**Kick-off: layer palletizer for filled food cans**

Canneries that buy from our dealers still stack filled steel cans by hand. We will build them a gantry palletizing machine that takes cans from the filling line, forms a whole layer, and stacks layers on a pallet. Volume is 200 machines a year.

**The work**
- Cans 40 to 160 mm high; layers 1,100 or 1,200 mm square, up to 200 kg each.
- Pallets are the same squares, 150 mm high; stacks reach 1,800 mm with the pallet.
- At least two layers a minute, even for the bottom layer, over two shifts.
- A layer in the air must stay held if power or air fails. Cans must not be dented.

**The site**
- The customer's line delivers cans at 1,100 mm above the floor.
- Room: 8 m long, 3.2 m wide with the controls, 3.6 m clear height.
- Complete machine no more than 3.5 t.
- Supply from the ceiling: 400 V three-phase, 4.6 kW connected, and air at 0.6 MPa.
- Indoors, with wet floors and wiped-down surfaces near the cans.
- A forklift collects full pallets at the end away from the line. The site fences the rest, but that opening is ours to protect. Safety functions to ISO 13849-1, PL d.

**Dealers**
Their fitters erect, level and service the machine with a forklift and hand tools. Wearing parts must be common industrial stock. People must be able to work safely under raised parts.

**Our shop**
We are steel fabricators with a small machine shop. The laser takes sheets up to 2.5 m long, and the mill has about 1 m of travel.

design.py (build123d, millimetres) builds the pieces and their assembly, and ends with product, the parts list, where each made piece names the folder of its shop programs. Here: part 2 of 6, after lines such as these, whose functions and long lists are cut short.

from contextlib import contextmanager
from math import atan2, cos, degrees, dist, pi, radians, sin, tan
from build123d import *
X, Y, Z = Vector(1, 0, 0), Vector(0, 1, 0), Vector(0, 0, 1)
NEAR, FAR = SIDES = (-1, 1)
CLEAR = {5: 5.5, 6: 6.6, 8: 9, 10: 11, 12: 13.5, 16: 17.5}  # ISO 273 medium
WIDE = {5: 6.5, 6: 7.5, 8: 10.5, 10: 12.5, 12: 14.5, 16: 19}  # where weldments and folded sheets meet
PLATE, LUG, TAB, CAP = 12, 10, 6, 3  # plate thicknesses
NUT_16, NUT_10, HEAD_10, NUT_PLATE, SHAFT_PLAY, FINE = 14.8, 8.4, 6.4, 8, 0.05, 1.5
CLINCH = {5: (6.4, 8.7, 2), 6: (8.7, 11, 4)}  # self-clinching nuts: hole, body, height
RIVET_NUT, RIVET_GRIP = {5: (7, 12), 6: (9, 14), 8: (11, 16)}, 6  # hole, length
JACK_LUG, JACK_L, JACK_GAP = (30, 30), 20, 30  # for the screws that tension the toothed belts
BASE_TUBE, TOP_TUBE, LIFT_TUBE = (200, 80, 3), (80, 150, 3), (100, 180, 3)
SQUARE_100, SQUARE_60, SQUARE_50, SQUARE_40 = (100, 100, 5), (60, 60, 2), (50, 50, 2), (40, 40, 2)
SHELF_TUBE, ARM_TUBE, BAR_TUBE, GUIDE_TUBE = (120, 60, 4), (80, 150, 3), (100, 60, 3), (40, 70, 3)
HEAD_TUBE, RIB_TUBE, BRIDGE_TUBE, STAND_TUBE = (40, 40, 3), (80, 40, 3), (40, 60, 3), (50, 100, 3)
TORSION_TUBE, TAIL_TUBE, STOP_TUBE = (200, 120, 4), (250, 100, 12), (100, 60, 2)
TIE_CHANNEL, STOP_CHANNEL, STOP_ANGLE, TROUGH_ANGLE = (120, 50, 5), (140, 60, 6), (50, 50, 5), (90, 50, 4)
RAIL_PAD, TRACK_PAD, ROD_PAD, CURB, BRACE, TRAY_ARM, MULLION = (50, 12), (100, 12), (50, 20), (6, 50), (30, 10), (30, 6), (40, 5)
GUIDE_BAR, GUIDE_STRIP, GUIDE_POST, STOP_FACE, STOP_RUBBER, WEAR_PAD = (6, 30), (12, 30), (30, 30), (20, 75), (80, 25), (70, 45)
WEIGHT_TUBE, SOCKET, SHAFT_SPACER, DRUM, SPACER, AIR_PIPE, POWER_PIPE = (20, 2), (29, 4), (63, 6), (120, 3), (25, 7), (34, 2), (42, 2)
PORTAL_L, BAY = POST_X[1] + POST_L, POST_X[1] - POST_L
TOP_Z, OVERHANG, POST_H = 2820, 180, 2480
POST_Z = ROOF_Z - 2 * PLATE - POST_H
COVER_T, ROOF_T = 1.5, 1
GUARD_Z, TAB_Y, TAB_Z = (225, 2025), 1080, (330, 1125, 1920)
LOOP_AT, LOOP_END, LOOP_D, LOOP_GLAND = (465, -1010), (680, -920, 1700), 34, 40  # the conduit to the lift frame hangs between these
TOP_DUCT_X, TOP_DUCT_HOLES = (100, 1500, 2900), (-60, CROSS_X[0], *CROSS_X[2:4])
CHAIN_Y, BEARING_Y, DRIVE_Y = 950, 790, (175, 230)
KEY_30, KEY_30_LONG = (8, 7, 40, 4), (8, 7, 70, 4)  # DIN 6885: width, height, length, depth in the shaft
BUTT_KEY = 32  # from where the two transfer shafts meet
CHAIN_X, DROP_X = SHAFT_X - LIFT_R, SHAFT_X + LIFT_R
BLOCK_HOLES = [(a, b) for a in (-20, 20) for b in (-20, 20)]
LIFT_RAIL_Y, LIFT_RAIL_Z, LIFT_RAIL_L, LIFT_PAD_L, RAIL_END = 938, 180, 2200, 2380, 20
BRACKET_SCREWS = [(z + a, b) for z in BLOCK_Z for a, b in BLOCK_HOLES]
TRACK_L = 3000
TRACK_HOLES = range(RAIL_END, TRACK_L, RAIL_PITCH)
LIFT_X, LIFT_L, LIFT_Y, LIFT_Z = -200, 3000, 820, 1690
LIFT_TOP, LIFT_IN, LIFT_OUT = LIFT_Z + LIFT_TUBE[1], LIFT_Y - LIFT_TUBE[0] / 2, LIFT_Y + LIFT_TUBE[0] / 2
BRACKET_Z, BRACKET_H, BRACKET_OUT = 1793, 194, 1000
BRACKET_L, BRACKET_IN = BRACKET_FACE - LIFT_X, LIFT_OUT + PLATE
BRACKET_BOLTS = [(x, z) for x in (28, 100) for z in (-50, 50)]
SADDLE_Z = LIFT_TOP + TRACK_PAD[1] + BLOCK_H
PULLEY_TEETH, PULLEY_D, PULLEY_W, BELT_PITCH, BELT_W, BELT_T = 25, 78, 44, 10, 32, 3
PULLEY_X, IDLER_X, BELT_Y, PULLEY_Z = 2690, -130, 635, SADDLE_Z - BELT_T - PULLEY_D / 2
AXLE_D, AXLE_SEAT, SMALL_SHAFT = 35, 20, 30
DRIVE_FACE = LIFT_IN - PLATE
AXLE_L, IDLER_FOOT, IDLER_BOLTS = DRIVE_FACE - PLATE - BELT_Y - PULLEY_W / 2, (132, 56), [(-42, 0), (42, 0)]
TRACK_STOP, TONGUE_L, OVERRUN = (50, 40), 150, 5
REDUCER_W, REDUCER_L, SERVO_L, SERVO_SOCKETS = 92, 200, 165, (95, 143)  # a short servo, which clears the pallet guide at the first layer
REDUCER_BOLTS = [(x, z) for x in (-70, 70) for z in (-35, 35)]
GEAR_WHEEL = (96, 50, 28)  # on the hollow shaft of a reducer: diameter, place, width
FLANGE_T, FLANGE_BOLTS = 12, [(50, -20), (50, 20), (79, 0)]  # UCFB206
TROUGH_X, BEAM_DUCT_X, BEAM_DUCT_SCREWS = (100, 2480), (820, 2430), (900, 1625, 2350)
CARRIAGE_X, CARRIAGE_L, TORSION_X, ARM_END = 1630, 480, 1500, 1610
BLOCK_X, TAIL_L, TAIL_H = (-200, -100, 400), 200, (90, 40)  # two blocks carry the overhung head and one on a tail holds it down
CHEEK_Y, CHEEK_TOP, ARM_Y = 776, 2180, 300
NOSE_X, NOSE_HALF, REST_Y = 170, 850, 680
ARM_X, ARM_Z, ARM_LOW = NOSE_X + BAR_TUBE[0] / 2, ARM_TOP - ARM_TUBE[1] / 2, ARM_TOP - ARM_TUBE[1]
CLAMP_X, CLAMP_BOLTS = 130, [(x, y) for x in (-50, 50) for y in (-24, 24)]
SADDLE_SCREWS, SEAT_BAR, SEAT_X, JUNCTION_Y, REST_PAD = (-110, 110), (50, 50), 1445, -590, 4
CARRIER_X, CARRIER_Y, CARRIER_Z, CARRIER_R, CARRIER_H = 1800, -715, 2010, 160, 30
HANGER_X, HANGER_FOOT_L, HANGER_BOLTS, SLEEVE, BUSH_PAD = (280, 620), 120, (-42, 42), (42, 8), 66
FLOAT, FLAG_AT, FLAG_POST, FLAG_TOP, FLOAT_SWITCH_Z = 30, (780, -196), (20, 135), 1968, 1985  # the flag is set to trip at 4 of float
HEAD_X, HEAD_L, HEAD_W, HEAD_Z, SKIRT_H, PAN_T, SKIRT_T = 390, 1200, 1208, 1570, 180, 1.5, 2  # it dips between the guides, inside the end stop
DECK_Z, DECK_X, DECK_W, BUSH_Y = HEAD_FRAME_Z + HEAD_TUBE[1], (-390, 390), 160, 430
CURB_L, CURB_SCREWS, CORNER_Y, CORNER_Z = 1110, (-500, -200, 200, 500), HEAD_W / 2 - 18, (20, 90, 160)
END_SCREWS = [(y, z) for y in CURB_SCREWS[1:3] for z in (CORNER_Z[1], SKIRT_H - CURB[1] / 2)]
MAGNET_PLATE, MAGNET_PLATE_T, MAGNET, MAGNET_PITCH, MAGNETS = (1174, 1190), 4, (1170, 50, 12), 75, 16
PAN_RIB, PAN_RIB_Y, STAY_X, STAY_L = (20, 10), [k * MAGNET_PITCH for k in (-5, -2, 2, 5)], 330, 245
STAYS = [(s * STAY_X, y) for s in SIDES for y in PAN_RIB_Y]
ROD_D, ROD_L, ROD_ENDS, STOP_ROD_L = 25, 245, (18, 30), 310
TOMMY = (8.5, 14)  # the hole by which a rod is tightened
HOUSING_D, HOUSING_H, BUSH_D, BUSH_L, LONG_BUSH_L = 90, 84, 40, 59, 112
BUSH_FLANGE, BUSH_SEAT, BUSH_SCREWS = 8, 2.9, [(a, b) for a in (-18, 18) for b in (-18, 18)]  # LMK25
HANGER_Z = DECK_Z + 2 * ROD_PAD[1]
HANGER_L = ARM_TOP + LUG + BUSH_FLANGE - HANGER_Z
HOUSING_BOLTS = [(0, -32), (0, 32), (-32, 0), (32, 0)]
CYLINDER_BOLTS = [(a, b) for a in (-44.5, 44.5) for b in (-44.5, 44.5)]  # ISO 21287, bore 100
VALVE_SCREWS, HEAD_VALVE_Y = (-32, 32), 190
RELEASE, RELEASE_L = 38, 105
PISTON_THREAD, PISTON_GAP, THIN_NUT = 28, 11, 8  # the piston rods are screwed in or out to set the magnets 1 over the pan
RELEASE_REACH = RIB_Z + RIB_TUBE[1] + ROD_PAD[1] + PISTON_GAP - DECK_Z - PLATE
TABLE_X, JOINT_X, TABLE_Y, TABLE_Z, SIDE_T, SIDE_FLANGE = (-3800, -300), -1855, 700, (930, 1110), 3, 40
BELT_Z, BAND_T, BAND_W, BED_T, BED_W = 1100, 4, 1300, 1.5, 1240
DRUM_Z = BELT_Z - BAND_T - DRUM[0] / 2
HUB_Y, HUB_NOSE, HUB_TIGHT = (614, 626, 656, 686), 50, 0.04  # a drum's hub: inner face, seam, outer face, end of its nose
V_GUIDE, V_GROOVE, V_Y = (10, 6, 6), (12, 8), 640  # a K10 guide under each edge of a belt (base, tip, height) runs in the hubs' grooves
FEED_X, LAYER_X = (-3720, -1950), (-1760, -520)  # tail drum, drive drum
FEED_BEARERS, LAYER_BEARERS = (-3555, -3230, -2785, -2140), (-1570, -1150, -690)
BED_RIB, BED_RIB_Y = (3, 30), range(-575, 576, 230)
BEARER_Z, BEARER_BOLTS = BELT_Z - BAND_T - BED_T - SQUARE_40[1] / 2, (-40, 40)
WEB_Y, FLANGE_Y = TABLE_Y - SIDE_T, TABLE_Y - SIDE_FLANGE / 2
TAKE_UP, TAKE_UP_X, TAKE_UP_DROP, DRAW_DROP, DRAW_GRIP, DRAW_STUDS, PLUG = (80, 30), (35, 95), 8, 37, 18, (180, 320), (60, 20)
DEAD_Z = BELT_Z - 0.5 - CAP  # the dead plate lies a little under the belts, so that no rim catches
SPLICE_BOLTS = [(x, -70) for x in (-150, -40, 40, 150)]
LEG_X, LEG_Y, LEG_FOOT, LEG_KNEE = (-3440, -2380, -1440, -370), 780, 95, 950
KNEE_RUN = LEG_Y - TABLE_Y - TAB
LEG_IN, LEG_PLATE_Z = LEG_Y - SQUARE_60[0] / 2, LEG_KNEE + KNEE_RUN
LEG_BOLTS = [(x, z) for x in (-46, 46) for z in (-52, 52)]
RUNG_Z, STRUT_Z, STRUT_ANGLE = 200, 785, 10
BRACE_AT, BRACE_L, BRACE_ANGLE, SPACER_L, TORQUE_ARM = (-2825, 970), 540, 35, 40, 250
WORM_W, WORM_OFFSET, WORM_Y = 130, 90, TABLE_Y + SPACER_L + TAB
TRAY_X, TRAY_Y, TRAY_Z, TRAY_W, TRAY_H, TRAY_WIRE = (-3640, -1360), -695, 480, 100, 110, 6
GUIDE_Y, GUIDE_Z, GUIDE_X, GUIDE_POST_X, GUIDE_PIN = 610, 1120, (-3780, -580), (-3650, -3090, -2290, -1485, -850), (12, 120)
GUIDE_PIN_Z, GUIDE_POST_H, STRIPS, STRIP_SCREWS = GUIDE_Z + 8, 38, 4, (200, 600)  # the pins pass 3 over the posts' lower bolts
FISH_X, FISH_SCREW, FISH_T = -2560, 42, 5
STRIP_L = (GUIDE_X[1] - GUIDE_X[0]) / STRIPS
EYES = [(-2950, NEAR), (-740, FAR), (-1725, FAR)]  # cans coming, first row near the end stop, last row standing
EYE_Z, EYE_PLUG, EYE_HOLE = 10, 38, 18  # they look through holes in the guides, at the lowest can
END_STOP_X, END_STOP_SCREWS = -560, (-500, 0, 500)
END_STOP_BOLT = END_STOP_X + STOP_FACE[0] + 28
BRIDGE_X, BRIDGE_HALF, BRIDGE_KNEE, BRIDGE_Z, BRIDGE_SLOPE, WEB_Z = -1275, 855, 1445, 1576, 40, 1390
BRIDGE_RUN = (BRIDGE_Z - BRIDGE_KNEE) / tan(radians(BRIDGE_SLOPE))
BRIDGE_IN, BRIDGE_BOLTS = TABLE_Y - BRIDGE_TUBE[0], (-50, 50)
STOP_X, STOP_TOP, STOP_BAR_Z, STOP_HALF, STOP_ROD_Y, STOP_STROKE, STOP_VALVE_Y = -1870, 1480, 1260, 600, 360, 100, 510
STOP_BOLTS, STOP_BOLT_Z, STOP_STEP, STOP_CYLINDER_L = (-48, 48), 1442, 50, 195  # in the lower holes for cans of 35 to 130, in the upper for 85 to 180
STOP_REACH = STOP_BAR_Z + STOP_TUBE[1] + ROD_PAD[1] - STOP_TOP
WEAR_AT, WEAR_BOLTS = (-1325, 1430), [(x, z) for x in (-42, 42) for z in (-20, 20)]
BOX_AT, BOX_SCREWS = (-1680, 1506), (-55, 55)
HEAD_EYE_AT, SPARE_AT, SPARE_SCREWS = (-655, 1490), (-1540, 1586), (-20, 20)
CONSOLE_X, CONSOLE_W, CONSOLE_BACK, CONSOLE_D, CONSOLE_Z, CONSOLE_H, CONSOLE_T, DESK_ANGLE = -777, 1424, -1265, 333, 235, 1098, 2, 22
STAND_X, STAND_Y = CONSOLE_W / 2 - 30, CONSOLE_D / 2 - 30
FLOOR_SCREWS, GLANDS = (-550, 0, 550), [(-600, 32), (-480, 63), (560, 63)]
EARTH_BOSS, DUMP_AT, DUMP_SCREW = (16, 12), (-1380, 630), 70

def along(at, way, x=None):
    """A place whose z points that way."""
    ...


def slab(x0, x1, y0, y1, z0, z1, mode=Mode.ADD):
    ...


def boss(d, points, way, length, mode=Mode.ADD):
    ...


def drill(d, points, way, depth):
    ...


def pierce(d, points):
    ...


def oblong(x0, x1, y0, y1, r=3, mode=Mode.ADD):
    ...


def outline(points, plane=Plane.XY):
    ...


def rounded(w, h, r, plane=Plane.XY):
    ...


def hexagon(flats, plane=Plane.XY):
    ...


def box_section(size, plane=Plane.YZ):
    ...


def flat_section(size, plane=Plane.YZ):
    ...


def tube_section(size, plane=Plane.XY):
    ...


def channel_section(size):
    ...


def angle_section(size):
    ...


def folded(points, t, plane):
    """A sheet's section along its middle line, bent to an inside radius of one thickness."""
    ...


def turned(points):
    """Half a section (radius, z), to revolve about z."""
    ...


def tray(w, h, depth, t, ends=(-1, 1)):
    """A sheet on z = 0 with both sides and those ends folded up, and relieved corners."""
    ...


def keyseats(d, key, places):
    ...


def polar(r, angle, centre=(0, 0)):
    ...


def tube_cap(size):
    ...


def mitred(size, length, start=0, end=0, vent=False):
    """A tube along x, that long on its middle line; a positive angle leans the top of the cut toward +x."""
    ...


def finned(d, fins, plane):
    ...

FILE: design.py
def duct(length, w, h, screws, hole, pitch):
    """Slotted wiring duct with its lid, on z = 0 along x."""
    with BuildPart() as p:
        slab(0, length, -w / 2, w / 2, 0, h)
        slab(0, length, 2 - w / 2, w / 2 - 2, 2, h - 2, Mode.SUBTRACT)
        if pitch:
            with Locations(*[(x, 0, h / 2) for x in range(pitch, int(length) - 10, pitch)]):
                Box(0.4 * pitch, w, h - 14, mode=Mode.SUBTRACT)
        with BuildSketch(), Locations(*screws):
            SlotCenterToCenter(10, hole)
        extrude(amount=2, mode=Mode.SUBTRACT)
        drill(16, [(x, y, h) for x, y in screws], -Z, 2)
    return p.part


def make_post_duct():
    return duct(POST_H - 80, 80, 40, [(z - POST_Z - 40, 20) for z in TAB_Z], CLEAR[6], 20)


def make_top_duct():
    trunk = duct(PORTAL_L + OVERHANG, 70, 80, [(x + OVERHANG, 0) for x in TOP_DUCT_X], CLEAR[6], 0)
    with BuildPart() as p:
        add(trunk)
        drill(64, [(x + OVERHANG, 35, 40) for x in TOP_DUCT_HOLES], -Y, 2)
    return p.part


# Lift frame

def make_lift_beam():
    with BuildPart() as p:
        extrude(box_section(LIFT_TUBE), LIFT_L)
        drill(RIVET_NUT[5][0], [(x - LIFT_X, -LIFT_TUBE[0] / 2, 12) for x in BEAM_DUCT_SCREWS], Y, LIFT_TUBE[2])
    return p.part


def make_beam_duct():
    return duct(BEAM_DUCT_X[1] - BEAM_DUCT_X[0], 50, 28, [(x - BEAM_DUCT_X[0], 0) for x in BEAM_DUCT_SCREWS], CLEAR[5], 0)


def make_lift_beam_cap():
    return tube_cap(LIFT_TUBE)


def make_lift_cross_tube():
    return mitred(SQUARE_100, 2 * LIFT_IN, vent=True)


def make_lift_tail_tube():
    return mitred(TAIL_TUBE, 2 * LIFT_IN, vent=True)


def make_track_pad():
    # As wide as the beam, so that the rail's load goes straight into both webs
    with BuildPart() as p:
        extrude(flat_section(TRACK_PAD), TRACK_L)
        drill(8, [(x, 0, TRACK_PAD[1] / 2) for x in TRACK_HOLES], -Z, TRACK_PAD[1])
    return p.part


def make_bracket_pad():
    with BuildPart() as p:
        with BuildSketch():
            oblong(8, BRACKET_L - 8, -66, 66)
            pierce(10, BRACKET_BOLTS)
        extrude(amount=PLATE / 2, both=True)
    return p.part


def make_bracket_back():
    with BuildPart() as p:
        with BuildSketch():
            Rectangle(BRACKET_L, BRACKET_H, align=(Align.MIN, Align.CENTER))
            pierce(WIDE[10], BRACKET_BOLTS)
        extrude(amount=PLATE / 2, both=True)
    return p.part


def make_bracket_face():
    with BuildPart() as p:
        with BuildSketch():
            with Locations((BRACKET_IN - LIFT_RAIL_Y, 0)):
                Rectangle(BRACKET_OUT - BRACKET_IN, BRACKET_H, align=(Align.MIN, Align.CENTER))
            pierce(CLEAR[8] + 0.5, [(y, z) for z, y in BRACKET_SCREWS])
        extrude(amount=LUG / 2, both=True)
    return p.part


def make_bracket_shelf():
    with BuildPart() as p:
        with BuildSketch():
            Rectangle(BRACKET_L, BRACKET_OUT - BRACKET_IN - PLATE, align=Align.MIN)
            pierce(CLEAR[16], [(CHAIN_X - LIFT_X, CHAIN_Y - BRACKET_IN - PLATE)])
        extrude(amount=LUG / 2, both=True)
    return p.part


def make_drive_plate():
    with BuildPart() as p:
        with BuildSketch():
            oblong(-95, 95, -125, 55, 10)
            oblong(-140, 0, -125, 30, 10)
            pierce(8, [*REDUCER_BOLTS, *[(b, -a) for a, b in FLANGE_BOLTS]])
        extrude(amount=PLATE / 2, both=True)
    return p.part


def make_idler_plate():
    with BuildPart() as p:
        with BuildSketch():
            oblong(-66, 205, -125, 30, 10)
            pierce(10, IDLER_BOLTS)
        extrude(amount=PLATE / 2, both=True)
    return p.part


def make_idler_foot():
    with BuildPart() as p:
        with BuildSketch():
            RectangleRounded(*IDLER_FOOT, 6)
            with Locations(*IDLER_BOLTS):
                SlotCenterToCenter(16, CLEAR[10], mode=Mode.SUBTRACT)  # tensions the belt
        extrude(amount=PLATE / 2, both=True)
    return p.part


def make_idler_jack_lug():
    with BuildPart() as p:
        extrude(flat_section(JACK_LUG), JACK_L)
        drill(10, [(0, 0, 0)], X, JACK_L)
    return p.part


def make_track_stop():
    with BuildPart() as p:
        extrude(flat_section(TRACK_STOP, Plane.YZ.offset(-150)), 177)
        drill(10, [(0, 0, TRACK_STOP[1] / 2)], -Z, 18)
    return p.part


def make_loop_bracket():
    with BuildPart() as p:
        with BuildSketch():
            oblong(-34, 34, -34, -LIFT_OUT - LOOP_END[1])
            pierce(LOOP_GLAND + 0.5, [(0, 0)])
        extrude(amount=TAB)
    return p.part


def make_carrier_trough():
    with BuildPart() as p:
        extrude(angle_section(TROUGH_ANGLE), TROUGH_X[1] - TROUGH_X[0], dir=X)
    return p.part


def transfer_shaft(s):
    with BuildPart() as p:
        boss(SMALL_SHAFT, [(0, 0, s)], s * Z, DRIVE_FACE - 3)
        keyseats(SMALL_SHAFT, KEY_30, [s * BUTT_KEY, s * BELT_Y])
        if s == NEAR:
            keyseats(SMALL_SHAFT, KEY_30_LONG, [REDUCER_W / 2 - DRIVE_FACE])
    return p.part


def make_near_transfer_shaft():
    return transfer_shaft(NEAR)


def make_far_transfer_shaft():
    return transfer_shaft(FAR)


def make_shaft_coupling():
    with BuildPart() as p:
        extrude(tube_section((50, 10)), 55, both=True)
        slab(0, 18.3, -4, 4, -55, 55, Mode.SUBTRACT)
        drill(8, [(-25, 0, s * BUTT_KEY) for s in SIDES], X, 12)
    return p.part


def make_transfer_pulley():
    r, w, b = PULLEY_D / 2, PULLEY_W / 2, SMALL_SHAFT / 2
    with BuildPart() as p:
        revolve(turned([(b, -w), (r + 3, -w), (r + 3, 3 - w), (r, 3 - w), (r, w - 3), (r + 3, w - 3), (r + 3, w), (25, w), (25, w + 16), (b, w + 16)]), Axis.Z)
        with PolarLocations(r, PULLEY_TEETH):
            Box(5, 5.5, PULLEY_W - 6, mode=Mode.SUBTRACT)
        slab(0, 18.3, -4, 4, -w, w + 16, Mode.SUBTRACT)
        drill(8, [(-25, 0, w + 8)], X, 12)
    return p.part


def axle_profile():
    r, s, end = AXLE_D / 2, AXLE_SEAT / 2 - 0.02, AXLE_L + PULLEY_W - 1
    return [(0, 0), (r - 1, 0), (r, 1), (r, AXLE_L - 4), (r - 4, AXLE_L), (s, AXLE_L), (s, end - 1), (s - 1, end), (0, end)]


def make_idler_axle():
    with BuildPart() as p:
        revolve(turned(axle_profile()), Axis.Z)
        drill(8, [(0, 0, AXLE_L + PULLEY_W - 1)], -Z, 18)
    return p.part


def make_idler_pulley():
    r, w = PULLEY_D / 2, PULLEY_W / 2 - 1
    with BuildPart() as p:
        revolve(turned([(14, -w), (r + 3, -w), (r + 3, 2 - w), (r, 2 - w), (r, w - 2), (r + 3, w - 2), (r + 3, w), (14, w)]), Axis.Z)
    return p.part


def make_idler_bearing():
    with BuildPart() as p:
        extrude(tube_section((28, 4)), PULLEY_W / 2, both=True)
    return p.part


def make_end_washer():
    with BuildPart() as p:
        with BuildSketch():
            Circle(20)
            pierce(CLEAR[8], [(0, 0)])
        extrude(amount=TAB)
    return p.part


def band(span, d, t, w):
    with BuildPart() as p:
        with BuildSketch(Plane.XZ):
            SlotCenterToCenter(span, d + 2 * t)
            SlotCenterToCenter(span, d, mode=Mode.SUBTRACT)
        extrude(amount=w / 2, both=True)
    return p.part


def make_transfer_belt():
    # Its teeth are left undrawn, and its two ends, which meet in the clamp, are drawn joined
    return band(PULLEY_X - IDLER_X, PULLEY_D, BELT_T, BELT_W)


def make_belt_clamp():
    with BuildPart() as p:
        slab(-70, 70, -33, 33, -15, 0)
        slab(-70, 70, -BELT_W / 2 - 0.5, BELT_W / 2 + 0.5, -BELT_T, 0, Mode.SUBTRACT)
        drill(8, CLAMP_BOLTS, -Z, 15)
    return p.part


def make_transfer_reducer():
    with BuildPart() as p:
        extrude(rounded(110, 166, 8), FLANGE_T)
        extrude(rounded(110, 110, 10), REDUCER_W)
        boss(88, [(-55, 0, REDUCER_W / 2)], -X, REDUCER_L - 100)  # planetary stage
        extrude(rounded(90, 90, 8, Plane((45 - REDUCER_L, 0, REDUCER_W / 2), Y, -X)), 45)
        drill(CLEAR[8], [(z, x) for x, z in REDUCER_BOLTS], Z, FLANGE_T)
        drill(50, [(0, 0, 0)], Z, REDUCER_W)
        drill(GEAR_WHEEL[0], [(0, 0, GEAR_WHEEL[1])], Z, GEAR_WHEEL[2])
    return p.part


def make_transfer_servo_motor():
    with BuildPart() as p:
        extrude(rounded(80, 80, 10), SERVO_L - 45)
        extrude(rounded(76, 76, 16), SERVO_L)  # encoder
        boss(22, [(36, 0, z) for z in SERVO_SOCKETS], X, 26)  # power and encoder sockets
    return p.part


def hollow_shaft(start, end):
    with BuildPart() as p:
        extrude(tube_section((50, 10), Plane.XY.offset(start)), end - start)
        extrude(tube_section((GEAR_WHEEL[0], GEAR_WHEEL[0] / 2 - 20), Plane.XY.offset(GEAR_WHEEL[1])), GEAR_WHEEL[2])
        slab(0, 18.3, -4, 4, start, end, Mode.SUBTRACT)
    return p.part


def make_transfer_output_shaft():
    return hollow_shaft(2, REDUCER_W)


def make_flange_bearing():
    with BuildPart() as p:
        with BuildSketch() as s:
            Polygon((0, -35), (58, -35), (100, 0), (58, 35), (0, 35), align=None)
            fillet(s.vertices().filter_by_position(Axis.X, 40, 120), 10)
        extrude(amount=FLANGE_T)
        revolve(turned([(0, 0), (42, 0), (42, 20), (36, 26), (0, 26)]), Axis.Z)
        drill(50, [(0, 0, 0)], Z, 26)
        drill(CLEAR[8] + 0.5, FLANGE_BOLTS, Z, FLANGE_T)
    return p.part


def make_flange_bearing_ring():
    with BuildPart() as p:
        extrude(tube_section((50, 10), Plane.XY.offset(2)), 36)
        drill(8, [(-25, 0, 32)], X, 12)
    return p.part


# Carriage

def make_saddle():
    y = BELT_Y - LIFT_Y
    with BuildPart() as p:
        with BuildSketch():
            oblong(-CARRIAGE_L / 2, CARRIAGE_L / 2 + TAIL_L, CHEEK_Y - 3 - LIFT_Y, LIFT_OUT - LIFT_Y)
            oblong(CLAMP_X - TONGUE_L / 2, CLAMP_X + TONGUE_L / 2, y - 40, 0, 10)
            pierce(CLEAR[8] + 0.5, [*[(x + a, b) for x in BLOCK_X for a, b in BLOCK_HOLES], *[(CLAMP_X + a, y + b) for a, b in CLAMP_BOLTS]])
        extrude(amount=PLATE / 2, both=True)
        drill(6, [(x, LIFT_OUT - LIFT_Y, 0) for x in SADDLE_SCREWS], -Y, 13)
    return p.part


def make_carriage_cheek():
    a, h = CARRIAGE_L / 2, CHEEK_TOP - SADDLE_Z - PLATE
    with BuildPart() as p:
        extrude(outline([(-a, 0), (a + TAIL_L, 0), (a + TAIL_L, TAIL_H[1]), (a, TAIL_H[0]), (a, h - 48), (a - 90, h), (90 - a, h), (-a, h - 48)]), PLATE / 2, both=True)
    return p.part


def make_carriage_tube():
    # The arms run through between the three lengths of the torsion tube, which take their moment in shear
    return mitred(TORSION_TUBE, 2 * ARM_Y - ARM_TUBE[0], vent=True)


def make_carriage_stub():
    with BuildPart() as p:
        extrude(box_section(TORSION_TUBE), CHEEK_Y - ARM_Y - ARM_TUBE[0] / 2)
        drill(5, [(CHEEK_Y + JUNCTION_Y + k, TORSION_X - SEAT_X, TORSION_TUBE[1] / 2) for k in BOX_SCREWS], -Z, TORSION_TUBE[2])
    return p.part


def make_carriage_arm():
    with BuildPart() as p:
        extrude(box_section(ARM_TUBE), ARM_END - ARM_X)
        drill(BUSH_D + 2, [(x - ARM_X, 0, ARM_TUBE[1] / 2) for x in HANGER_X], -Z, ARM_TUBE[1])
        drill(RIVET_NUT[5][0], [(FLAG_AT[0] + k - ARM_X, ARM_TUBE[0] / 2, FLOAT_SWITCH_Z - ARM_Z) for k in VALVE_SCREWS], -Y, ARM_TUBE[2])
    return p.part


def make_arm_end_cap():
    return tube_cap(ARM_TUBE)


def make_bushing_pad():
    with BuildPart() as p:
        with BuildSketch():
            RectangleRounded(BUSH_PAD, BUSH_PAD, 6)
            pierce(BUSH_D + 1, [(0, 0)])
            pierce(5, BUSH_SCREWS)
        extrude(amount=LUG)
    return p.part


def make_nose_beam():
    with BuildPart() as p:
        extrude(box_section(BAR_TUBE), NOSE_HALF, both=True)
        drill(CLEAR[16], [(s * REST_Y, 0, BAR_TUBE[1] / 2) for s in SIDES], -Z, BAR_TUBE[1])
    return p.part


def make_bar_cap():
    return tube_cap(BAR_TUBE)


def make_rest_pad():
    with BuildPart() as p:
        revolve(turned([(0, -REST_PAD), (25, -REST_PAD), (25, 0), (8, 0), (8, 82), (0, 82)]), Axis.Z)
    return p.part


def make_rest_knob():
    with BuildPart() as p:
        revolve(turned([(8, 0), (28, 0), (28, 24), (20, 34), (0, 34), (0, 26), (8, 26)]), Axis.Z)
    return p.part


def make_hanger_sleeve():
    # Ends the float against the lower bushing
    with BuildPart() as p:
        extrude(tube_section(SLEEVE), ARM_LOW - LUG - BUSH_L - FLOAT - HANGER_Z)
    return p.part


def make_hanger_pad():
    with BuildPart() as p:
        extrude(flat_section(ROD_PAD), HANGER_FOOT_L / 2, both=True)
        drill(10, [(x, 0, ROD_PAD[1] / 2) for x in HANGER_BOLTS], -Z, ROD_PAD[1])
    return p.part


def make_hanger_foot():
    with BuildPart() as p:
        extrude(flat_section(ROD_PAD), HANGER_FOOT_L / 2, both=True)
        drill(WIDE[10], [(x, 0, ROD_PAD[1] / 2) for x in HANGER_BOLTS], -Z, ROD_PAD[1])
        drill(16, [(0, 0, ROD_PAD[1] / 2)], -Z, ROD_PAD[1])
    return p.part


def make_arm_cap():
    return tube_cap((ARM_TUBE[0], ARM_TUBE[1] - BAR_TUBE[1], ARM_TUBE[2]))


def make_float_target():
    with BuildPart() as p:
        boss(FLAG_POST[0], [(0, 0, 0)], Z, FLAG_POST[1])
        drill(10, [(0, 0, FLAG_POST[1])], -Z, 32)
    return p.part


def make_saddle_cover():
    with BuildPart() as p:
        tray(CARRIAGE_L + 10, 150, LIFT_OUT - CHEEK_Y - PLATE - 2, COVER_T, ends=(1,))
        for s in SIDES:
            slab(s * (CARRIAGE_L / 2 + 1), s * (CARRIAGE_L / 2 + 5), -75, -48, 0, LIFT_TUBE[0], Mode.SUBTRACT)  # room for the saddle's tail
        drill(WIDE[6], [(x, -57) for x in SADDLE_SCREWS], Z, COVER_T)
    return p.part


def make_carrier_seat():
    with BuildPart() as p:
        extrude(flat_section(SEAT_BAR), 35, both=True)
        drill(6, [(x, 0, SEAT_BAR[1] / 2) for x in (-20, 5)], -Z, 16)
    return p.part


def make_cable_carrier():
    # The bend is drawn with the moving end, though it travels half as far; the run that lies in the trough stands under "cables"
    r, h, end = CARRIER_R, CARRIER_H, SEAT_X - CARRIER_X
    with BuildPart() as p:
        for wall, half, mode in ((0, 30, Mode.ADD), (3, 24, Mode.SUBTRACT)):
            with BuildSketch(Plane.XZ):
                with BuildLine() as path:
                    Line((end + 20, r - h / 2), (0, r - h / 2))
                    ThreePointArc((0, r - h / 2), (r - h / 2, 0), (0, h / 2 - r))
                    Line((0, h / 2 - r), (-100, h / 2 - r))
                trace(path.line, h - 2 * wall)
            extrude(amount=half, both=True, mode=mode)
        with Locations(*[Rot(Y=a) * Pos(0, 0, r - h / 2) for a in range(10, 180, 20)], *[Pos(x, 0, r - h / 2) for x in range(-300, 0, 55)]):
            Box(30, 48, h + 10, mode=Mode.SUBTRACT)
        slab(end - 35, end + 20, -30, 30, r - h, r - h + 3)
        drill(CLEAR[6], [(end + x, 0, r - h) for x in (-20, 5)], Z, 3)
    return p.part


def make_junction_box():
    with BuildPart() as p:
        extrude(rounded(126, 60, 5), 4)
        extrude(rounded(90, 70, 6), 60)
        drill(CLEAR[5], [(k, 0) for k in BOX_SCREWS], Z, 4)
    return p.part


# Magnetic head

def make_head_side_tube():
    return mitred(HEAD_TUBE, HEAD_L - HEAD_TUBE[1], -45, 45, vent=True)


def make_head_end_tube():
    return mitred(HEAD_TUBE, HEAD_W - HEAD_TUBE[1], -45, 45)


def make_head_spar():
    return mitred(RIB_TUBE, HEAD_L - 2 * HEAD_TUBE[1], vent=True)


def make_head_deck():
    with BuildPart() as p:
        with BuildSketch():
            RectangleRounded(DECK_W, HEAD_W - 30, 6)
            pierce(ROD_D + 5, [(0, -BUSH_Y), (0, 0), (0, BUSH_Y)])
            pierce(CLEAR[10], CYLINDER_BOLTS)
            pierce(CLEAR[8], [(a, s * BUSH_Y + b) for s in SIDES for a, b in HOUSING_BOLTS])
            pierce(5, [(k, HEAD_VALVE_Y) for k in VALVE_SCREWS])
            pierce(WIDE[10], [(DECK_X[1] - STAY_X, y) for y in PAN_RIB_Y])
        extrude(amount=PLATE)
    return p.part


def make_head_curb():
    with BuildPart() as p:
        extrude(flat_section(CURB), CURB_L / 2, both=True)
        drill(5, [(x, -CURB[0] / 2, 0) for x in CURB_SCREWS], Y, CURB[0])
    return p.part


def make_curb_tab():
    with BuildPart() as p:
        extrude(flat_section(CURB, Plane.YZ.offset(-12)), SKIRT_H - CURB[1] - CORNER_Z[1] + 12)
        drill(5, [(0, -CURB[0] / 2, 0)], Y, CURB[0])
    return p.part


def make_rod_pad():
    with BuildPart() as p:
        extrude(flat_section(ROD_PAD), 35, both=True)
        drill(16, [(0, 0, ROD_PAD[1] / 2)], -Z, ROD_PAD[1])
    return p.part


def make_piston_pad():
    return make_rod_pad()


def make_stripper_pan():
    a, z = (HEAD_L - PAN_T) / 2, PAN_T / 2
    with BuildPart() as p:
        extrude(folded([(-a, SKIRT_H - 1), (-a, z), (a, z), (a, SKIRT_H - 1)], PAN_T, Plane.XZ), HEAD_W / 2, both=True)
        drill(WIDE[5], [(-HEAD_L / 2, y, h) for y, h in END_SCREWS], X, HEAD_L)
        drill(WIDE[5], [(-HEAD_L / 2, s * CORNER_Y, h) for s in SIDES for h in CORNER_Z], X, HEAD_L)
    return p.part


def make_side_skirt():
    a, y, low = HEAD_L / 2 - PAN_T - SKIRT_T / 2, -SKIRT_T / 2, 3 * PAN_T
    with BuildPart() as p:
        extrude(folded([(-a, -32), (-a, y), (a, y), (a, -32)], SKIRT_T, Plane.XY.offset(low)), SKIRT_H - 1 - low, dir=Z)
        slab(10 - a, a - 10, -SKIRT_T, 0, PAN_T, low)
        drill(WIDE[5], [(x, 0, SKIRT_H - CURB[1] / 2) for x in CURB_SCREWS], -Y, SKIRT_T)
        drill(CLINCH[5][0], [(-HEAD_L / 2, CORNER_Y - HEAD_W / 2, z) for z in CORNER_Z], X, HEAD_L)
    return p.part


def make_pan_rib():
    with BuildPart() as p:
        extrude(flat_section(PAN_RIB), HEAD_L / 2 - 5, both=True)
        drill(10, [(s * STAY_X, 0, PAN_RIB[1] / 2) for s in SIDES], -Z, PAN_RIB[1])
    return p.part


def make_magnet_plate():
    with BuildPart() as p:
        with BuildSketch():
            RectangleRounded(*MAGNET_PLATE, 6)
            pierce(22, STAYS)
        extrude(amount=MAGNET_PLATE_T)
    return p.part


def make_magnet_rib():
    return mitred(RIB_TUBE, MAGNET_PLATE[1] - 40)


def make_magnet_stringer():
    return mitred(HEAD_TUBE, DECK_X[1] - DECK_X[0] - RIB_TUBE[0], vent=True)


def make_magnet_bar():
    with BuildPart() as p:
        extrude(rounded(MAGNET[0], MAGNET[1], 2), MAGNET[2])
    return p.part


def threaded_end(length):
    """An M16 end with its relief, from the shoulder out: (radius, distance)."""
    return [(ROD_D / 2, -1), (ROD_D / 2 - 1, 0), (6.5, 0), (6.5, 4), (8, 4), (8, length - 1.5), (6.5, length), (0, length)]


def rod_profile(length):
    return [*[(r, -z) for r, z in threaded_end(ROD_ENDS[0])[::-1]], *[(r, length + z) for r, z in threaded_end(ROD_ENDS[1])]]


def stop_rod_profile():
    return [*[(r, -z) for r, z in threaded_end(ROD_ENDS[0])[::-1]], (ROD_D / 2, STOP_ROD_L - 1), (ROD_D / 2 - 1, STOP_ROD_L), (0, STOP_ROD_L)]


def make_guide_rod():
    with BuildPart() as p:
        revolve(turned(rod_profile(ROD_L)), Axis.Z)
        drill(TOMMY[0], [(-ROD_D / 2, 0, TOMMY[1])], X, ROD_D)
    return p.part


def make_hanger_rod():
    # Its whole length runs in the bushings, so it is tightened by two nuts locked on its top
    with BuildPart() as p:
        revolve(turned(rod_profile(HANGER_L)), Axis.Z)
    return p.part


def make_rod_collar():
    with BuildPart() as p:
        with BuildSketch():
            Circle(28)
            pierce(16.5, [(0, 0)])
        extrude(amount=TAB)
    return p.part


def housing_profile():
    r, b, neck = HOUSING_D / 2, BUSH_D / 2, ROD_D / 2 + 2
    return [(b + 1, 0), (r - 1, 0), (r, 1), (r, HOUSING_H - 3), (r - 3, HOUSING_H), (neck + 1, HOUSING_H), (neck, HOUSING_H - 1), (neck, BUSH_L + 0.3), (b, BUSH_L + 0.3), (b, 1)]


def make_guide_housing():
    with BuildPart() as p:
        revolve(turned(housing_profile()), Axis.Z)
        drill(8, HOUSING_BOLTS, Z, 18)
    return p.part


def make_linear_bushing():
    with BuildPart() as p:
        boss(BUSH_D, [(0, 0, 0)], Z, BUSH_L)
        drill(ROD_D + 0.06, [(0, 0, 0)], Z, BUSH_L)
    return p.part


def air_cylinder(length, stroke):
    """Bore 100, on its rod end; the two ports face +y."""
    with BuildPart() as p:
        with BuildSketch():
            Circle(56)
            with Locations(*CYLINDER_BOLTS):
                Circle(12)
        extrude(amount=length)
        for z in (0, length - 18):
            extrude(rounded(114, 114, 12, Plane.XY.offset(z)), 18)
        boss(16, [(0, 57, 9), (0, 57, length - 9)], Y, 22)
        drill(100, [(0, 0, 22)], Z, stroke + 25)
        drill(ROD_D, [(0, 0, 0)], Z, 22)
        drill(10, CYLINDER_BOLTS, Z, 20)
        drill(10, [(a, b, length) for a, b in CYLINDER_BOLTS], -Z, 10)
    return p.part


def piston(z, shoulder):
    """The piston with its underside at z, and the rod down to its M16 x 1.5 end."""
    r, tip = ROD_D / 2, shoulder - PISTON_THREAD
    with BuildPart() as p:
        revolve(turned([(0, tip), (8, tip), (8, shoulder), (r, shoulder), (r, z), (50, z), (50, z + 25), (0, z + 25)]), Axis.Z)
    return p.part


def make_release_cylinder():
    return air_cylinder(RELEASE_L, RELEASE)


def make_release_piston():
    return piston(22, RELEASE_REACH)


def make_solenoid_valve():
    with BuildPart() as p:
        extrude(rounded(80, 60, 4), 4)
        extrude(rounded(40, 80, 3), 75)
        boss(14, [(0, -24, 75), (0, 0, 75), (0, 24, 75)], Z, 16)
        boss(14, [(-20, -22, 30), (-20, 22, 30)], -X, 18)  # silencers
        boss(13, [(0, 40, 51)], Y, 65)  # armature tube
        boss(20, [(0, 105, 51)], Y, 8)  # coil nut
        boss(4, [(0, 40, 66)], Y, 4)  # peg that clocks the coil
        drill(CLEAR[5], [(k, 0) for k in VALVE_SCREWS], Z, 4)
    return p.part


def make_valve_coil():
    with BuildPart() as p:
        slab(-17, 17, 40, 105, 30, 72)
        slab(-14, 14, 65, 100, 72, 105)
        drill(13, [(0, 40, 51)], Y, 65)
        drill(4, [(0, 40, 66)], Y, 4)
    return p.part


def make_stop_valve():
    return make_solenoid_valve()


def make_stop_valve_coil():
    return make_valve_coil()


def make_stop_regulator():
    # Outside the far side of the bridge
    with BuildPart() as p:
        extrude(rounded(130, 50, 6), 14)
        extrude(rounded(60, 60, 6), 70)
        boss(34, [(0, 0, 70)], Z, 36)  # locked knob
        boss(16, [(30, s * 15, 52) for s in SIDES], X, 14)
        drill(5, [(k, 0) for k in BOX_SCREWS], Z, 12)
    return p.part


def make_dump_valve():
    with BuildPart() as p:
        extrude(rounded(80, 2 * DUMP_SCREW + 16, 4), 4)
        extrude(rounded(80, 110, 5), 70)
        for s in SIDES:
            slab(-95, -40, s * 10, s * 50, 20, 60)  # coil
        boss(20, [(40, s * 30, 40) for s in SIDES], X, 14)
        boss(24, [(26, -55, 45)], -Y, 60)  # silencer
        drill(CLEAR[5], [(0, s * DUMP_SCREW) for s in SIDES], Z, 4)
    return p.part


# Table

def table_side(start, end, drums, bearers):
    """A far side: the web's outer face on y = 0, x and z as in the product."""
    t, (low, high) = SIDE_T, TABLE_Z
    here = lambda points: [q for q in points if start < q[0] < end]
    with BuildPart() as p:
        section = [(-SIDE_FLANGE, low + t / 2), (-t / 2, low + t / 2), (-t / 2, high - t / 2), (-SIDE_FLANGE, high - t / 2)]
        extrude(folded(section, t, Plane.YZ.offset(start)), end - start, dir=X)
        with BuildSketch(Plane.XZ):
            for x, way in zip(drums, (1, -1)):
                take_up = 30 if abs(x - JOINT_X) > 200 else 2
                with Locations((x, DRUM_Z)):
                    SlotCenterToCenter(take_up, SMALL_SHAFT + 4)
                with Locations(*[(x + way * a, DRUM_Z + b) for a, b in FLANGE_BOLTS]):
                    SlotCenterToCenter(take_up, CLEAR[8] + 0.5)
            with Locations(*[(x + k, BEARER_Z) for x in bearers for k in BEARER_BOLTS], *here([(x + a, LEG_PLATE_Z + b) for x in LEG_X for a, b in LEG_BOLTS]),
                           *here([(JOINT_X + a, DRUM_Z + b) for a, b in SPLICE_BOLTS])):
                Circle((CLEAR[8] + 0.5) / 2)
            with Locations((drums[1] - TORQUE_ARM, DRUM_Z)):
                SlotCenterToCenter(take_up, CLEAR[10])
            for at in here([BRACE_AT]):
                with Locations(at):
                    Circle(CLEAR[10] / 2)
        extrude(amount=t, mode=Mode.SUBTRACT)
        on_flange = lambda xs: here([(x, FLANGE_Y - TABLE_Y, high) for x in xs])
        drill(CLEAR[8] + 0.5, on_flange([*GUIDE_POST_X, *[BRIDGE_X + s * BRIDGE_HALF + k for s in SIDES for k in BRIDGE_BOLTS]]), -Z, t)
        drill(CLINCH[6][0], on_flange([END_STOP_BOLT, *[x + k for x, _ in EYES for k in VALVE_SCREWS]]), -Z, t)
    return p.part


def mirrored(part):
    with BuildPart() as p:
        mirror(part, Plane.XZ)
    return p.part


def make_far_feed_side():
    return table_side(TABLE_X[0], JOINT_X - 0.5, FEED_X, FEED_BEARERS)


def make_near_feed_side():
    return mirrored(make_far_feed_side())


def make_far_layer_side():
    return table_side(JOINT_X + 0.5, TABLE_X[1], LAYER_X, LAYER_BEARERS)


def make_near_layer_side():
    return mirrored(make_far_layer_side())


def make_splice_plate():
    x = LAYER_X[0] - JOINT_X
    with BuildPart() as p:
        with BuildSketch():
            oblong(-x - 112, x + 112, -88, 64, 6)
            for s in SIDES:
                oblong(s * x - 18, s * x + 18, -120, 18, 17, Mode.SUBTRACT)
            pierce(8, [*SPLICE_BOLTS, *[(s * (x + a), b) for s in SIDES for a, b in FLANGE_BOLTS]])
        extrude(amount=NUT_PLATE / 2, both=True)
    return p.part


def make_joint_tube():
    return mitred(SQUARE_50, 2 * (WEB_Y - NUT_PLATE), vent=True)


def make_middle_leg():
    return mitred(SQUARE_50, DEAD_Z - SQUARE_50[1] - LEG_FOOT - PLUG[1], vent=True)


def make_dead_plate():
    with BuildPart() as p:
        extrude(rounded(LAYER_X[0] - FEED_X[1] - 56, BAND_W, 3), CAP)
    return p.part


def make_bed_bearer():
    return mitred(SQUARE_40, 2 * (WEB_Y - NUT_PLATE), vent=True)


def make_bearer_end():
    with BuildPart() as p:
        with BuildSketch():
            RectangleRounded(106, 30, 4)
            oblong(-26, 26, -BED_RIB[1] - 26, 0, 4)
            pierce(8, [(k, 0) for k in BEARER_BOLTS])
        extrude(amount=NUT_PLATE / 2, both=True)
    return p.part


def slider_bed(drums):
    with BuildPart() as p:
        extrude(rounded(drums[1] - drums[0] - DRUM[0], BED_W, 5), BED_T)
    return p.part


def make_feed_bed():
    return slider_bed(FEED_X)


def make_layer_bed():
    return slider_bed(LAYER_X)


def bed_rib(drums):
    with BuildPart() as p:
        extrude(flat_section(BED_RIB), (drums[1] - drums[0] - DRUM[0]) / 2 - 15, both=True)
    return p.part


def make_feed_bed_rib():
    return bed_rib(FEED_X)


def make_layer_bed_rib():
    return bed_rib(LAYER_X)


def make_drum_shell():
    with BuildPart() as p:
        extrude(tube_section(DRUM), HUB_Y[1], both=True)
    return p.part

def hub_profile():
    (low, seam, face, end), r, nose, bore = HUB_Y, DRUM[0] / 2, HUB_NOSE / 2, (SMALL_SHAFT - HUB_TIGHT) / 2
    spigot = r - DRUM[1] - 0.15
    return [(bore + 1, low), (spigot - 1, low), (spigot, low + 1), (spigot, seam), (r - 1, seam), (r, seam + 1), (r, face - 1), (r - 1, face),
            (nose + 4, face), (nose, face + 4), (nose, end - 1), (nose - 1, end), (bore + 1, end), (bore, end - 1), (bore, low + 1)]


def make_drum_hub():
    # Its nose holds the pressed journal up to the bearing; the journal is welded only at its inner end, where it does not bend
    with BuildPart() as p:
        revolve(turned(hub_profile()), Axis.Z)
        extrude(tube_section((DRUM[0], V_GROOVE[1]), Plane.XY.offset(V_Y)), V_GROOVE[0] / 2, both=True, mode=Mode.SUBTRACT)
    return p.part


def make_drum_journal():
    with BuildPart() as p:
        boss(SMALL_SHAFT, [(0, 0, HUB_Y[0] - TAB)], Z, TABLE_Y + SPACER_L - HUB_Y[0] + TAB)
    return p.part


def make_drum_drive_journal():
    end = WORM_Y + WORM_W - 1
    with BuildPart() as p:
        boss(SMALL_SHAFT, [(0, 0, end)], -Z, end - HUB_Y[0] + TAB)
        keyseats(SMALL_SHAFT, KEY_30_LONG, [WORM_Y + WORM_W / 2])
        drill(8, [(0, 0, end)], -Z, 18)
    return p.part


def make_take_up_plate():
    with BuildPart() as p:
        extrude(flat_section(TAKE_UP, Plane.YZ.offset(TAKE_UP_X[0])), TAKE_UP_X[1] - TAKE_UP_X[0])
        drill(8, [(a, b - TAKE_UP_DROP, TAKE_UP[1] / 2) for a, b in FLANGE_BOLTS], -Z, TAKE_UP[1])
        drill(10, [(TAKE_UP_X[0], DRAW_DROP - TAKE_UP_DROP, 0)], X, DRAW_GRIP + 6)
    return p.part


def make_take_up_end():
    with BuildPart() as p:
        with BuildSketch():
            oblong(TABLE_Y - SIDE_FLANGE, TABLE_Y, TABLE_Z[0] - DRUM_Z, TABLE_Z[1] - DRUM_Z, 2 * SIDE_T)
            pierce(WIDE[10], [(WEB_Y - TAKE_UP[1] / 2, -DRAW_DROP)])
        extrude(amount=NUT_PLATE / 2, both=True)
    return p.part


def guided_belt(drums):
    span, r, (base, tip, h) = drums[1] - drums[0], DRUM[0] / 2, V_GUIDE
    belt = band(span, DRUM[0], BAND_T, BAND_W)
    with BuildPart() as p:
        add(belt)
        for k in SIDES:
            for y in (-V_Y, V_Y):
                section = outline([(y - base / 2, k * r), (y - tip / 2, k * (r - h)), (y + tip / 2, k * (r - h)), (y + base / 2, k * r)], Plane.YZ.offset(k * span / 2))
                extrude(section, span, dir=-k * X)
                revolve(section, Axis((k * span / 2, 0, 0), Y), 180)
    return p.part


def make_feed_belt():
    return guided_belt(FEED_X)


def make_layer_belt():
    return guided_belt(LAYER_X)


def make_worm_gearbox():
    # x is up, y toward the worm, z out from the table
    with BuildPart() as p:
        with BuildSketch():
            oblong(-100, 100, -100, 135, 12)
        extrude(amount=WORM_W - 4)
        with BuildSketch(Plane.XY.offset(WORM_W - 4)):
            oblong(-90, 90, -90, 125, 6)
        extrude(amount=-22, mode=Mode.SUBTRACT)
        boss(76, [(-90, WORM_OFFSET, WORM_W - 46)], X, 180)
        revolve(turned([(0, 90), (84, 90), (84, WORM_W - 6), (80, WORM_W - 2), (77, WORM_W - 2), (77, WORM_W - 5), (74, WORM_W - 5), (74, WORM_W - 2),
                        (55, WORM_W - 2), (55, WORM_W - 1), (46, WORM_W - 1), (46, WORM_W - 8), (0, WORM_W - 8)]), Axis.Z)
        drill(10, [(*polar(67, 22.5 + 45 * k), WORM_W) for k in range(8)], -Z, 16)
        slab(-82, 82, 127, 135, 25, WORM_W - 29, Mode.SUBTRACT)
        drill(12, [(x, 135, z) for x in (-70, 70) for z in (13, WORM_W - 17)], -Y, 10)
        with Locations(along((-100, WORM_OFFSET, WORM_W / 2), -X)):
            Cone(52, 62, 55, align=(Align.CENTER, Align.CENTER, Align.MIN))
        boss(160, [(-155, WORM_OFFSET, WORM_W / 2)], -X, 14)
        with BuildSketch():  # torque arm
            Circle(80)
            Polygon((-78, 16), (78, 16), (31, TORQUE_ARM + 6), (-31, TORQUE_ARM + 6), align=None)
            with Locations((0, TORQUE_ARM)):
                Circle(32)
            pierce(CLEAR[10], [(0, TORQUE_ARM)])
        extrude(amount=-TAB)
        drill(50, [(0, 0, -TAB)], Z, WORM_W + TAB)
        drill(GEAR_WHEEL[0], [(0, 0, GEAR_WHEEL[1])], Z, GEAR_WHEEL[2])
    return p.part


def make_worm_gearbox_seal():
    with BuildPart() as p:
        extrude(tube_section((92, 22), Plane.XY.offset(WORM_W - 8)), 6)
    return p.part


def make_worm_output_shaft():
    return hollow_shaft(0, WORM_W)


def make_belt_motor():
    with BuildPart() as p:
        boss(164, [(0, 0, 0)], -Z, 18)
        extrude(finned(176, 28, Plane.XY.offset(-18)), -140)
        boss(178, [(0, 0, -158)], -Z, 42)
        extrude(rounded(104, 100, 14, Plane((-60, 0, -70), Y, -X)), 75)  # terminal box
        boss(24, [(-108, -52, -85)], -Y, 24)  # gland
    return p.part


def make_belt_motor_fan_cowl():
    with BuildPart() as p:
        revolve(turned([(0, 0), (76, 0), (76, -22), (64, -34), (0, -34)]), Axis.Z)
    return p.part


def make_spacer():
    with BuildPart() as p:
        extrude(tube_section(SPACER), SPACER_L)
    return p.part


def make_table_leg():
    return mitred(SQUARE_60, LEG_KNEE - LEG_FOOT - PLUG[1], 0, 22.5)


def make_leg_knee():
    return mitred(SQUARE_60, KNEE_RUN / cos(radians(45)), -22.5, 45)


def leg_plate(hole, t):
    with BuildPart() as p:
        with BuildSketch():
            RectangleRounded(120, 134, 6)
            pierce(hole, LEG_BOLTS)
        extrude(amount=t / 2, both=True)
    return p.part


def make_leg_plate():
    return leg_plate(CLEAR[8] + 0.5, TAB)


def make_leg_backing_plate():
    return leg_plate(8, NUT_PLATE)


def make_leg_plug():
    with BuildPart() as p:
        extrude(flat_section(PLUG), PLUG[0] / 2, both=True)
        drill(16, [(0, 0, PLUG[1] / 2)], -Z, PLUG[1])
    return p.part


def make_leg_rung():
    return mitred(SQUARE_40, 2 * LEG_IN, vent=True)


def make_leg_strut():
    return mitred(SQUARE_40, 2 * LEG_IN / cos(radians(STRUT_ANGLE)), -STRUT_ANGLE, -STRUT_ANGLE, vent=True)


def make_leg_brace():
    with BuildPart() as p:
        extrude(flat_section(BRACE, Plane.YZ.offset(-20)), BRACE_L + 20)
        drill(CLEAR[10], [(0, 0, BRACE[1] / 2)], -Z, BRACE[1])
    return p.part


def make_levelling_foot():
    with BuildPart() as p:
        revolve(turned([(0, 0), (44, 0), (44, 8), (34, 18), (14, 28), (0, 28)]), Axis.Z)
        drill(CLEAR[8], [(20, 24)], Z, 28)  # for its floor anchor
    return p.part


def make_levelling_spindle():
    with BuildPart() as p:
        extrude(hexagon(19, Plane.XY.offset(28)), 12)
        boss(16, [(0, 0, 40)], Z, 100)
    return p.part


def make_tray_arm():
    with BuildPart() as p:
        extrude(flat_section(TRAY_ARM), TRAY_W + 10)
        drill(6, [(LEG_IN + TRAY_Y, 0, TRAY_ARM[1] / 2)], -Z, TRAY_ARM[1])
        drill(5, [(LEG_IN + TRAY_Y + 40, 0, TRAY_ARM[1] / 2)], -Z, TRAY_ARM[1])
    return p.part


def make_wire_tray():
    length, r, w = TRAY_X[1] - TRAY_X[0], TRAY_WIRE / 2, TRAY_W / 2
    with BuildPart() as rung:
        with BuildLine(Plane.YZ):
            FilletPolyline((r - w, TRAY_H), (r - w, 2.5 * r), (w - r, 2.5 * r), (w - r, TRAY_H), radius=12)
        with BuildSketch(Plane((0, r - w, TRAY_H))):
            Circle(r - 0.5)
        sweep()
    with BuildPart() as p:
        boss(TRAY_WIRE, [(-10, s * y, z) for s in SIDES for y, z in ((14, r), (w - 2.5 * r, 45), (w - 2.5 * r, TRAY_H - 5))], X, length + 20)
        with Locations(*[(x, 0, 0) for x in range(0, length + 1, 120)]):
            add(rung.part)
        slab(length - 350, length - 130, -w, -20, 0, TRAY_H - 12, Mode.SUBTRACT)  # where the bundle comes in
    return p.part


def make_tray_clip():
    with BuildPart() as p:
        extrude(rounded(24, 44, 4), CAP)
        drill(CLEAR[6], [(0, 0, 0)], Z, CAP)
    return p.part


def make_guide_post():
    z = GUIDE_PIN_Z - TABLE_Z[1]
    with BuildPart() as p:
        extrude(flat_section(GUIDE_POST, Plane.XY), GUIDE_POST_H)
        drill(GUIDE_PIN[0] + 0.2, [(0, -GUIDE_POST[1] / 2, z)], Y, GUIDE_POST[1])
        drill(8, [(0, 0, GUIDE_POST_H)], -Z, GUIDE_POST_H - z)
        drill(8, [(0, 0, 0)], Z, 16)
    return p.part


def make_guide_pin():
    with BuildPart() as p:
        boss(GUIDE_PIN[0], [(0, 0, 0)], Z, GUIDE_PIN[1])
    return p.part


def guide_bar(start, end):
    screws = [GUIDE_X[0] + k * STRIP_L + x for k in range(STRIPS) for x in STRIP_SCREWS]
    with BuildPart() as p:
        extrude(flat_section(GUIDE_BAR, Plane.YZ.offset(start - FISH_X)), end - start)
        for d, xs in ((WIDE[5], screws), (6, [FISH_X + s * FISH_SCREW for s in SIDES]), (EYE_HOLE, [x for x, _ in EYES])):
            drill(d, [(x - FISH_X, -GUIDE_BAR[0] / 2, 0) for x in xs if start < x < end], Y, GUIDE_BAR[0])
    return p.part


def make_guide_bar():
    return guide_bar(FISH_X + 0.5, GUIDE_X[1])


def make_infeed_guide_bar():
    return guide_bar(GUIDE_X[0], FISH_X - 0.5)


def make_fishplate():
    with BuildPart() as p:
        extrude(rounded(2 * FISH_SCREW + 26, 22, 3), FISH_T)
        drill(CLEAR[6], [(s * FISH_SCREW, 0) for s in SIDES], Z, FISH_T)
    return p.part


def make_guide_strip():
    with BuildPart() as p:
        extrude(flat_section(GUIDE_STRIP, Plane.YZ.offset(1.5)), STRIP_L - 3)
        drill(5, [(x, -GUIDE_STRIP[0] / 2, 0) for x in STRIP_SCREWS], Y, GUIDE_STRIP[0])
        drill(EYE_HOLE, [((x - GUIDE_X[0]) % STRIP_L, -GUIDE_STRIP[0] / 2, 0) for x, _ in EYES], Y, GUIDE_STRIP[0])  # every strip has all three, so that it fits any place
    return p.part


def make_end_stop_angle():
    with BuildPart() as p:
        extrude(angle_section(STOP_ANGLE), TABLE_Y, both=True)
        drill(WIDE[6], [(s * FLANGE_Y, END_STOP_BOLT - END_STOP_X - STOP_FACE[0], 0) for s in SIDES], Z, STOP_ANGLE[2])
        drill(WIDE[8], [(x, 0, 30) for x in END_STOP_SCREWS], Y, STOP_ANGLE[2])
    return p.part


def make_end_stop_face():
    with BuildPart() as p:
        extrude(flat_section(STOP_FACE), TABLE_Y - 10, both=True)
        drill(8, [(x, -STOP_FACE[0] / 2, 29 - STOP_FACE[1] / 2) for x in END_STOP_SCREWS], Y, STOP_FACE[0])
    return p.part


def photo_sensor(h):
    with BuildPart() as p:
        extrude(rounded(82, 28, 4), 4)
        extrude(rounded(44, 28, 3), h)
        boss(14, [(0, 14, EYE_Z)], Y, 8)
        boss(10, [(0, -14, EYE_PLUG)], -Y, 16)
        boss(6, [(s * 14, -14, z) for s in SIDES for z in (h / 2, h - 8)], -Y, 2)  # the bracket's screws
        drill(CLEAR[6], [(k, 0) for k in VALVE_SCREWS], Z, 4)
    return p.part


def make_photo_sensor():
    return photo_sensor(95)


def make_row_sensor():
    return photo_sensor(50)


def make_head_sensor():
    # Looks through the bridge's web, and holds the belts while the head is down
    with BuildPart() as p:
        extrude(rounded(126, 26, 4), 4)
        extrude(rounded(84, 26, 3), 30)
        boss(14, [(0, 0, 0)], -Z, TAB)
        boss(10, [(0, -13, 18)], -Y, 16)
        drill(CLEAR[5], [(k, 0) for k in BOX_SCREWS], Z, 4)
    return p.part


def make_spare_mount():
    # For a sensor of the site's own
    with BuildPart() as p:
        extrude(rounded(64, 24, 3), PLATE)
        drill(6, [(k, 0) for k in SPARE_SCREWS], Z, PLATE)
    return p.part


# Bridge and layer stop

def make_bridge_leg():
    return mitred(BRIDGE_TUBE, BRIDGE_KNEE - TABLE_Z[1] - LUG, 0, (90 - BRIDGE_SLOPE) / 2)


def make_bridge_haunch():
    return mitred(BRIDGE_TUBE, BRIDGE_RUN / cos(radians(BRIDGE_SLOPE)), (BRIDGE_SLOPE - 90) / 2, BRIDGE_SLOPE / 2)


def make_bridge_top():
    return mitred(BRIDGE_TUBE, 2 * (BRIDGE_HALF - BRIDGE_RUN), -BRIDGE_SLOPE / 2, BRIDGE_SLOPE / 2, vent=True)


def make_bridge_foot():
    with BuildPart() as p:
        extrude(rounded(126, BRIDGE_TUBE[0], 3), LUG)
        drill(8, [(k, 0) for k in BRIDGE_BOLTS], Z, LUG)
    return p.part


def make_bridge_web():
    a, b, knee, top = BRIDGE_HALF, BRIDGE_HALF - BRIDGE_RUN, BRIDGE_KNEE - WEB_Z, BRIDGE_Z - WEB_Z
    with BuildPart() as p:
        with BuildSketch():
            Polygon((-a, 0), (a, 0), (a, knee), (b, top), (-b, top), (-a, knee), align=None)
            with Locations((-BRIDGE_X, -WEB_Z)):
                pierce(CLEAR[10], [(STOP_X + k, STOP_BOLT_Z + up) for k in STOP_BOLTS for up in (0, STOP_STEP)])
                pierce(CLEAR[8], [(WEAR_AT[0] + x, WEAR_AT[1] + z) for x, z in WEAR_BOLTS])
                pierce(WIDE[5], [(BOX_AT[0] + k, BOX_AT[1]) for k in BOX_SCREWS])
                pierce(5, [(HEAD_EYE_AT[0] + k, HEAD_EYE_AT[1]) for k in BOX_SCREWS])
                pierce(16, [HEAD_EYE_AT])
        extrude(amount=TAB / 2, both=True)
    return p.part


def make_head_wear_pad():
    # Keeps the head off the bridge
    with BuildPart() as p:
        extrude(flat_section(WEAR_PAD), 60, both=True)
        drill(8, [(x, y, WEAR_PAD[1] / 2) for x, y in WEAR_BOLTS], -Z, 24)
    return p.part


def make_stop_beam():
    t = STOP_CHANNEL[2]
    with BuildPart() as p:
        extrude(channel_section(STOP_CHANNEL), BRIDGE_IN - TAB - LUG, both=True)
        drill(ROD_D + 3, [(-STOP_ROD_Y, 0), (0, 0), (STOP_ROD_Y, 0)], Z, t)
        drill(CLEAR[10], CYLINDER_BOLTS, Z, t)
        drill(5, [*[(s * STOP_ROD_Y + a, b) for s in SIDES for a, b in BUSH_SCREWS], *[(STOP_VALVE_Y, k) for k in VALVE_SCREWS]], Z, t)
    return p.part


def make_stop_beam_end():
    with BuildPart() as p:
        with BuildSketch():
            oblong(-78, 78, -30, 46, 4)
            pierce(10, [(k, 0) for k in STOP_BOLTS])
        extrude(amount=LUG / 2, both=True)
    return p.part


def make_stop_bar():
    return mitred(STOP_TUBE, 2 * STOP_HALF, vent=True)


def make_stop_rubber():
    with BuildPart() as p:
        extrude(flat_section(STOP_RUBBER), STOP_HALF - 40, both=True)
    return p.part


def make_stop_rod():
    with BuildPart() as p:
        revolve(turned(stop_rod_profile()), Axis.Z)
        drill(TOMMY[0], [(-ROD_D / 2, 0, TOMMY[1])], X, ROD_D)
    return p.part


def flanged_bushing(length):
    with BuildPart() as p:
        extrude(rounded(50, 50, 5), BUSH_FLANGE)
        boss(BUSH_D, [(0, 0, 0)], Z, length)
        drill(ROD_D + 0.06, [(0, 0, 0)], Z, length)
        drill(CLEAR[5], BUSH_SCREWS, Z, BUSH_FLANGE)
        drill(9, BUSH_SCREWS, Z, BUSH_FLANGE - BUSH_SEAT)
    return p.part


def make_flanged_bushing():
    return flanged_bushing(LONG_BUSH_L)


def make_hanger_bushing():
    return flanged_bushing(BUSH_L)


def make_stop_cylinder():
    return air_cylinder(STOP_CYLINDER_L, STOP_STROKE)


def make_stop_piston():
    return piston(22 + STOP_STROKE, STOP_REACH + PISTON_GAP)


def make_button_box():
    with BuildPart() as p:
        extrude(rounded(140, 78, 8), 65)
        boss(22, [(-70, 0, 30)], -X, 22)
        with BuildSketch(Plane.XY.offset(48)):  # the lid's seam
            RectangleRounded(142, 80, 9)
            RectangleRounded(138, 76, 7, mode=Mode.SUBTRACT)
        extrude(amount=1, mode=Mode.SUBTRACT)
        boss(8, [(a * 60, b * 29, 65) for a in SIDES for b in SIDES], Z, 2)  # the lid's screws
        for s in SIDES:
            slab(s * 17, s * 47, 18, 33, 65, 66.5)  # legend plate
        drill(5, [(k, 0) for k in BOX_SCREWS], Z, 12)
    return p.part


def mushroom():
    return [(15, 0), (15, 10), (11, 12), (11, 20), (22, 24), (22, 32), (16, 37), (0, 38)]


def make_bridge_stop_button():
    with BuildPart() as p:
        revolve(turned([(0, 0), *mushroom()]), Axis.Z)
    return p.part


def make_bridge_start_button():
    with BuildPart() as p:
        revolve(turned([(0, 0), (15, 0), (15, 10), (12, 13), (0, 13)]), Axis.Z)
    return p.part


# Console

def make_stand_leg():
    return mitred(SQUARE_60, CONSOLE_Z - TAB)


def make_stand_rail():
    with BuildPart() as p:
        extrude(box_section(STAND_TUBE), STAND_X - SQUARE_60[0] / 2, both=True)
        drill(RIVET_NUT[6][0], [(x, 0, STAND_TUBE[1] / 2) for x in FLOOR_SCREWS], -Z, STAND_TUBE[2])
    return p.part


def make_stand_end():
    return mitred(STAND_TUBE, 2 * STAND_Y - SQUARE_60[0], vent=True)


def make_stand_foot():
    with BuildPart() as p:
        with BuildSketch():
            oblong(-36, 75, -36, 36, 6)
            pierce(CLEAR[12], [(54, 0)])
        extrude(amount=TAB)
    return p.part
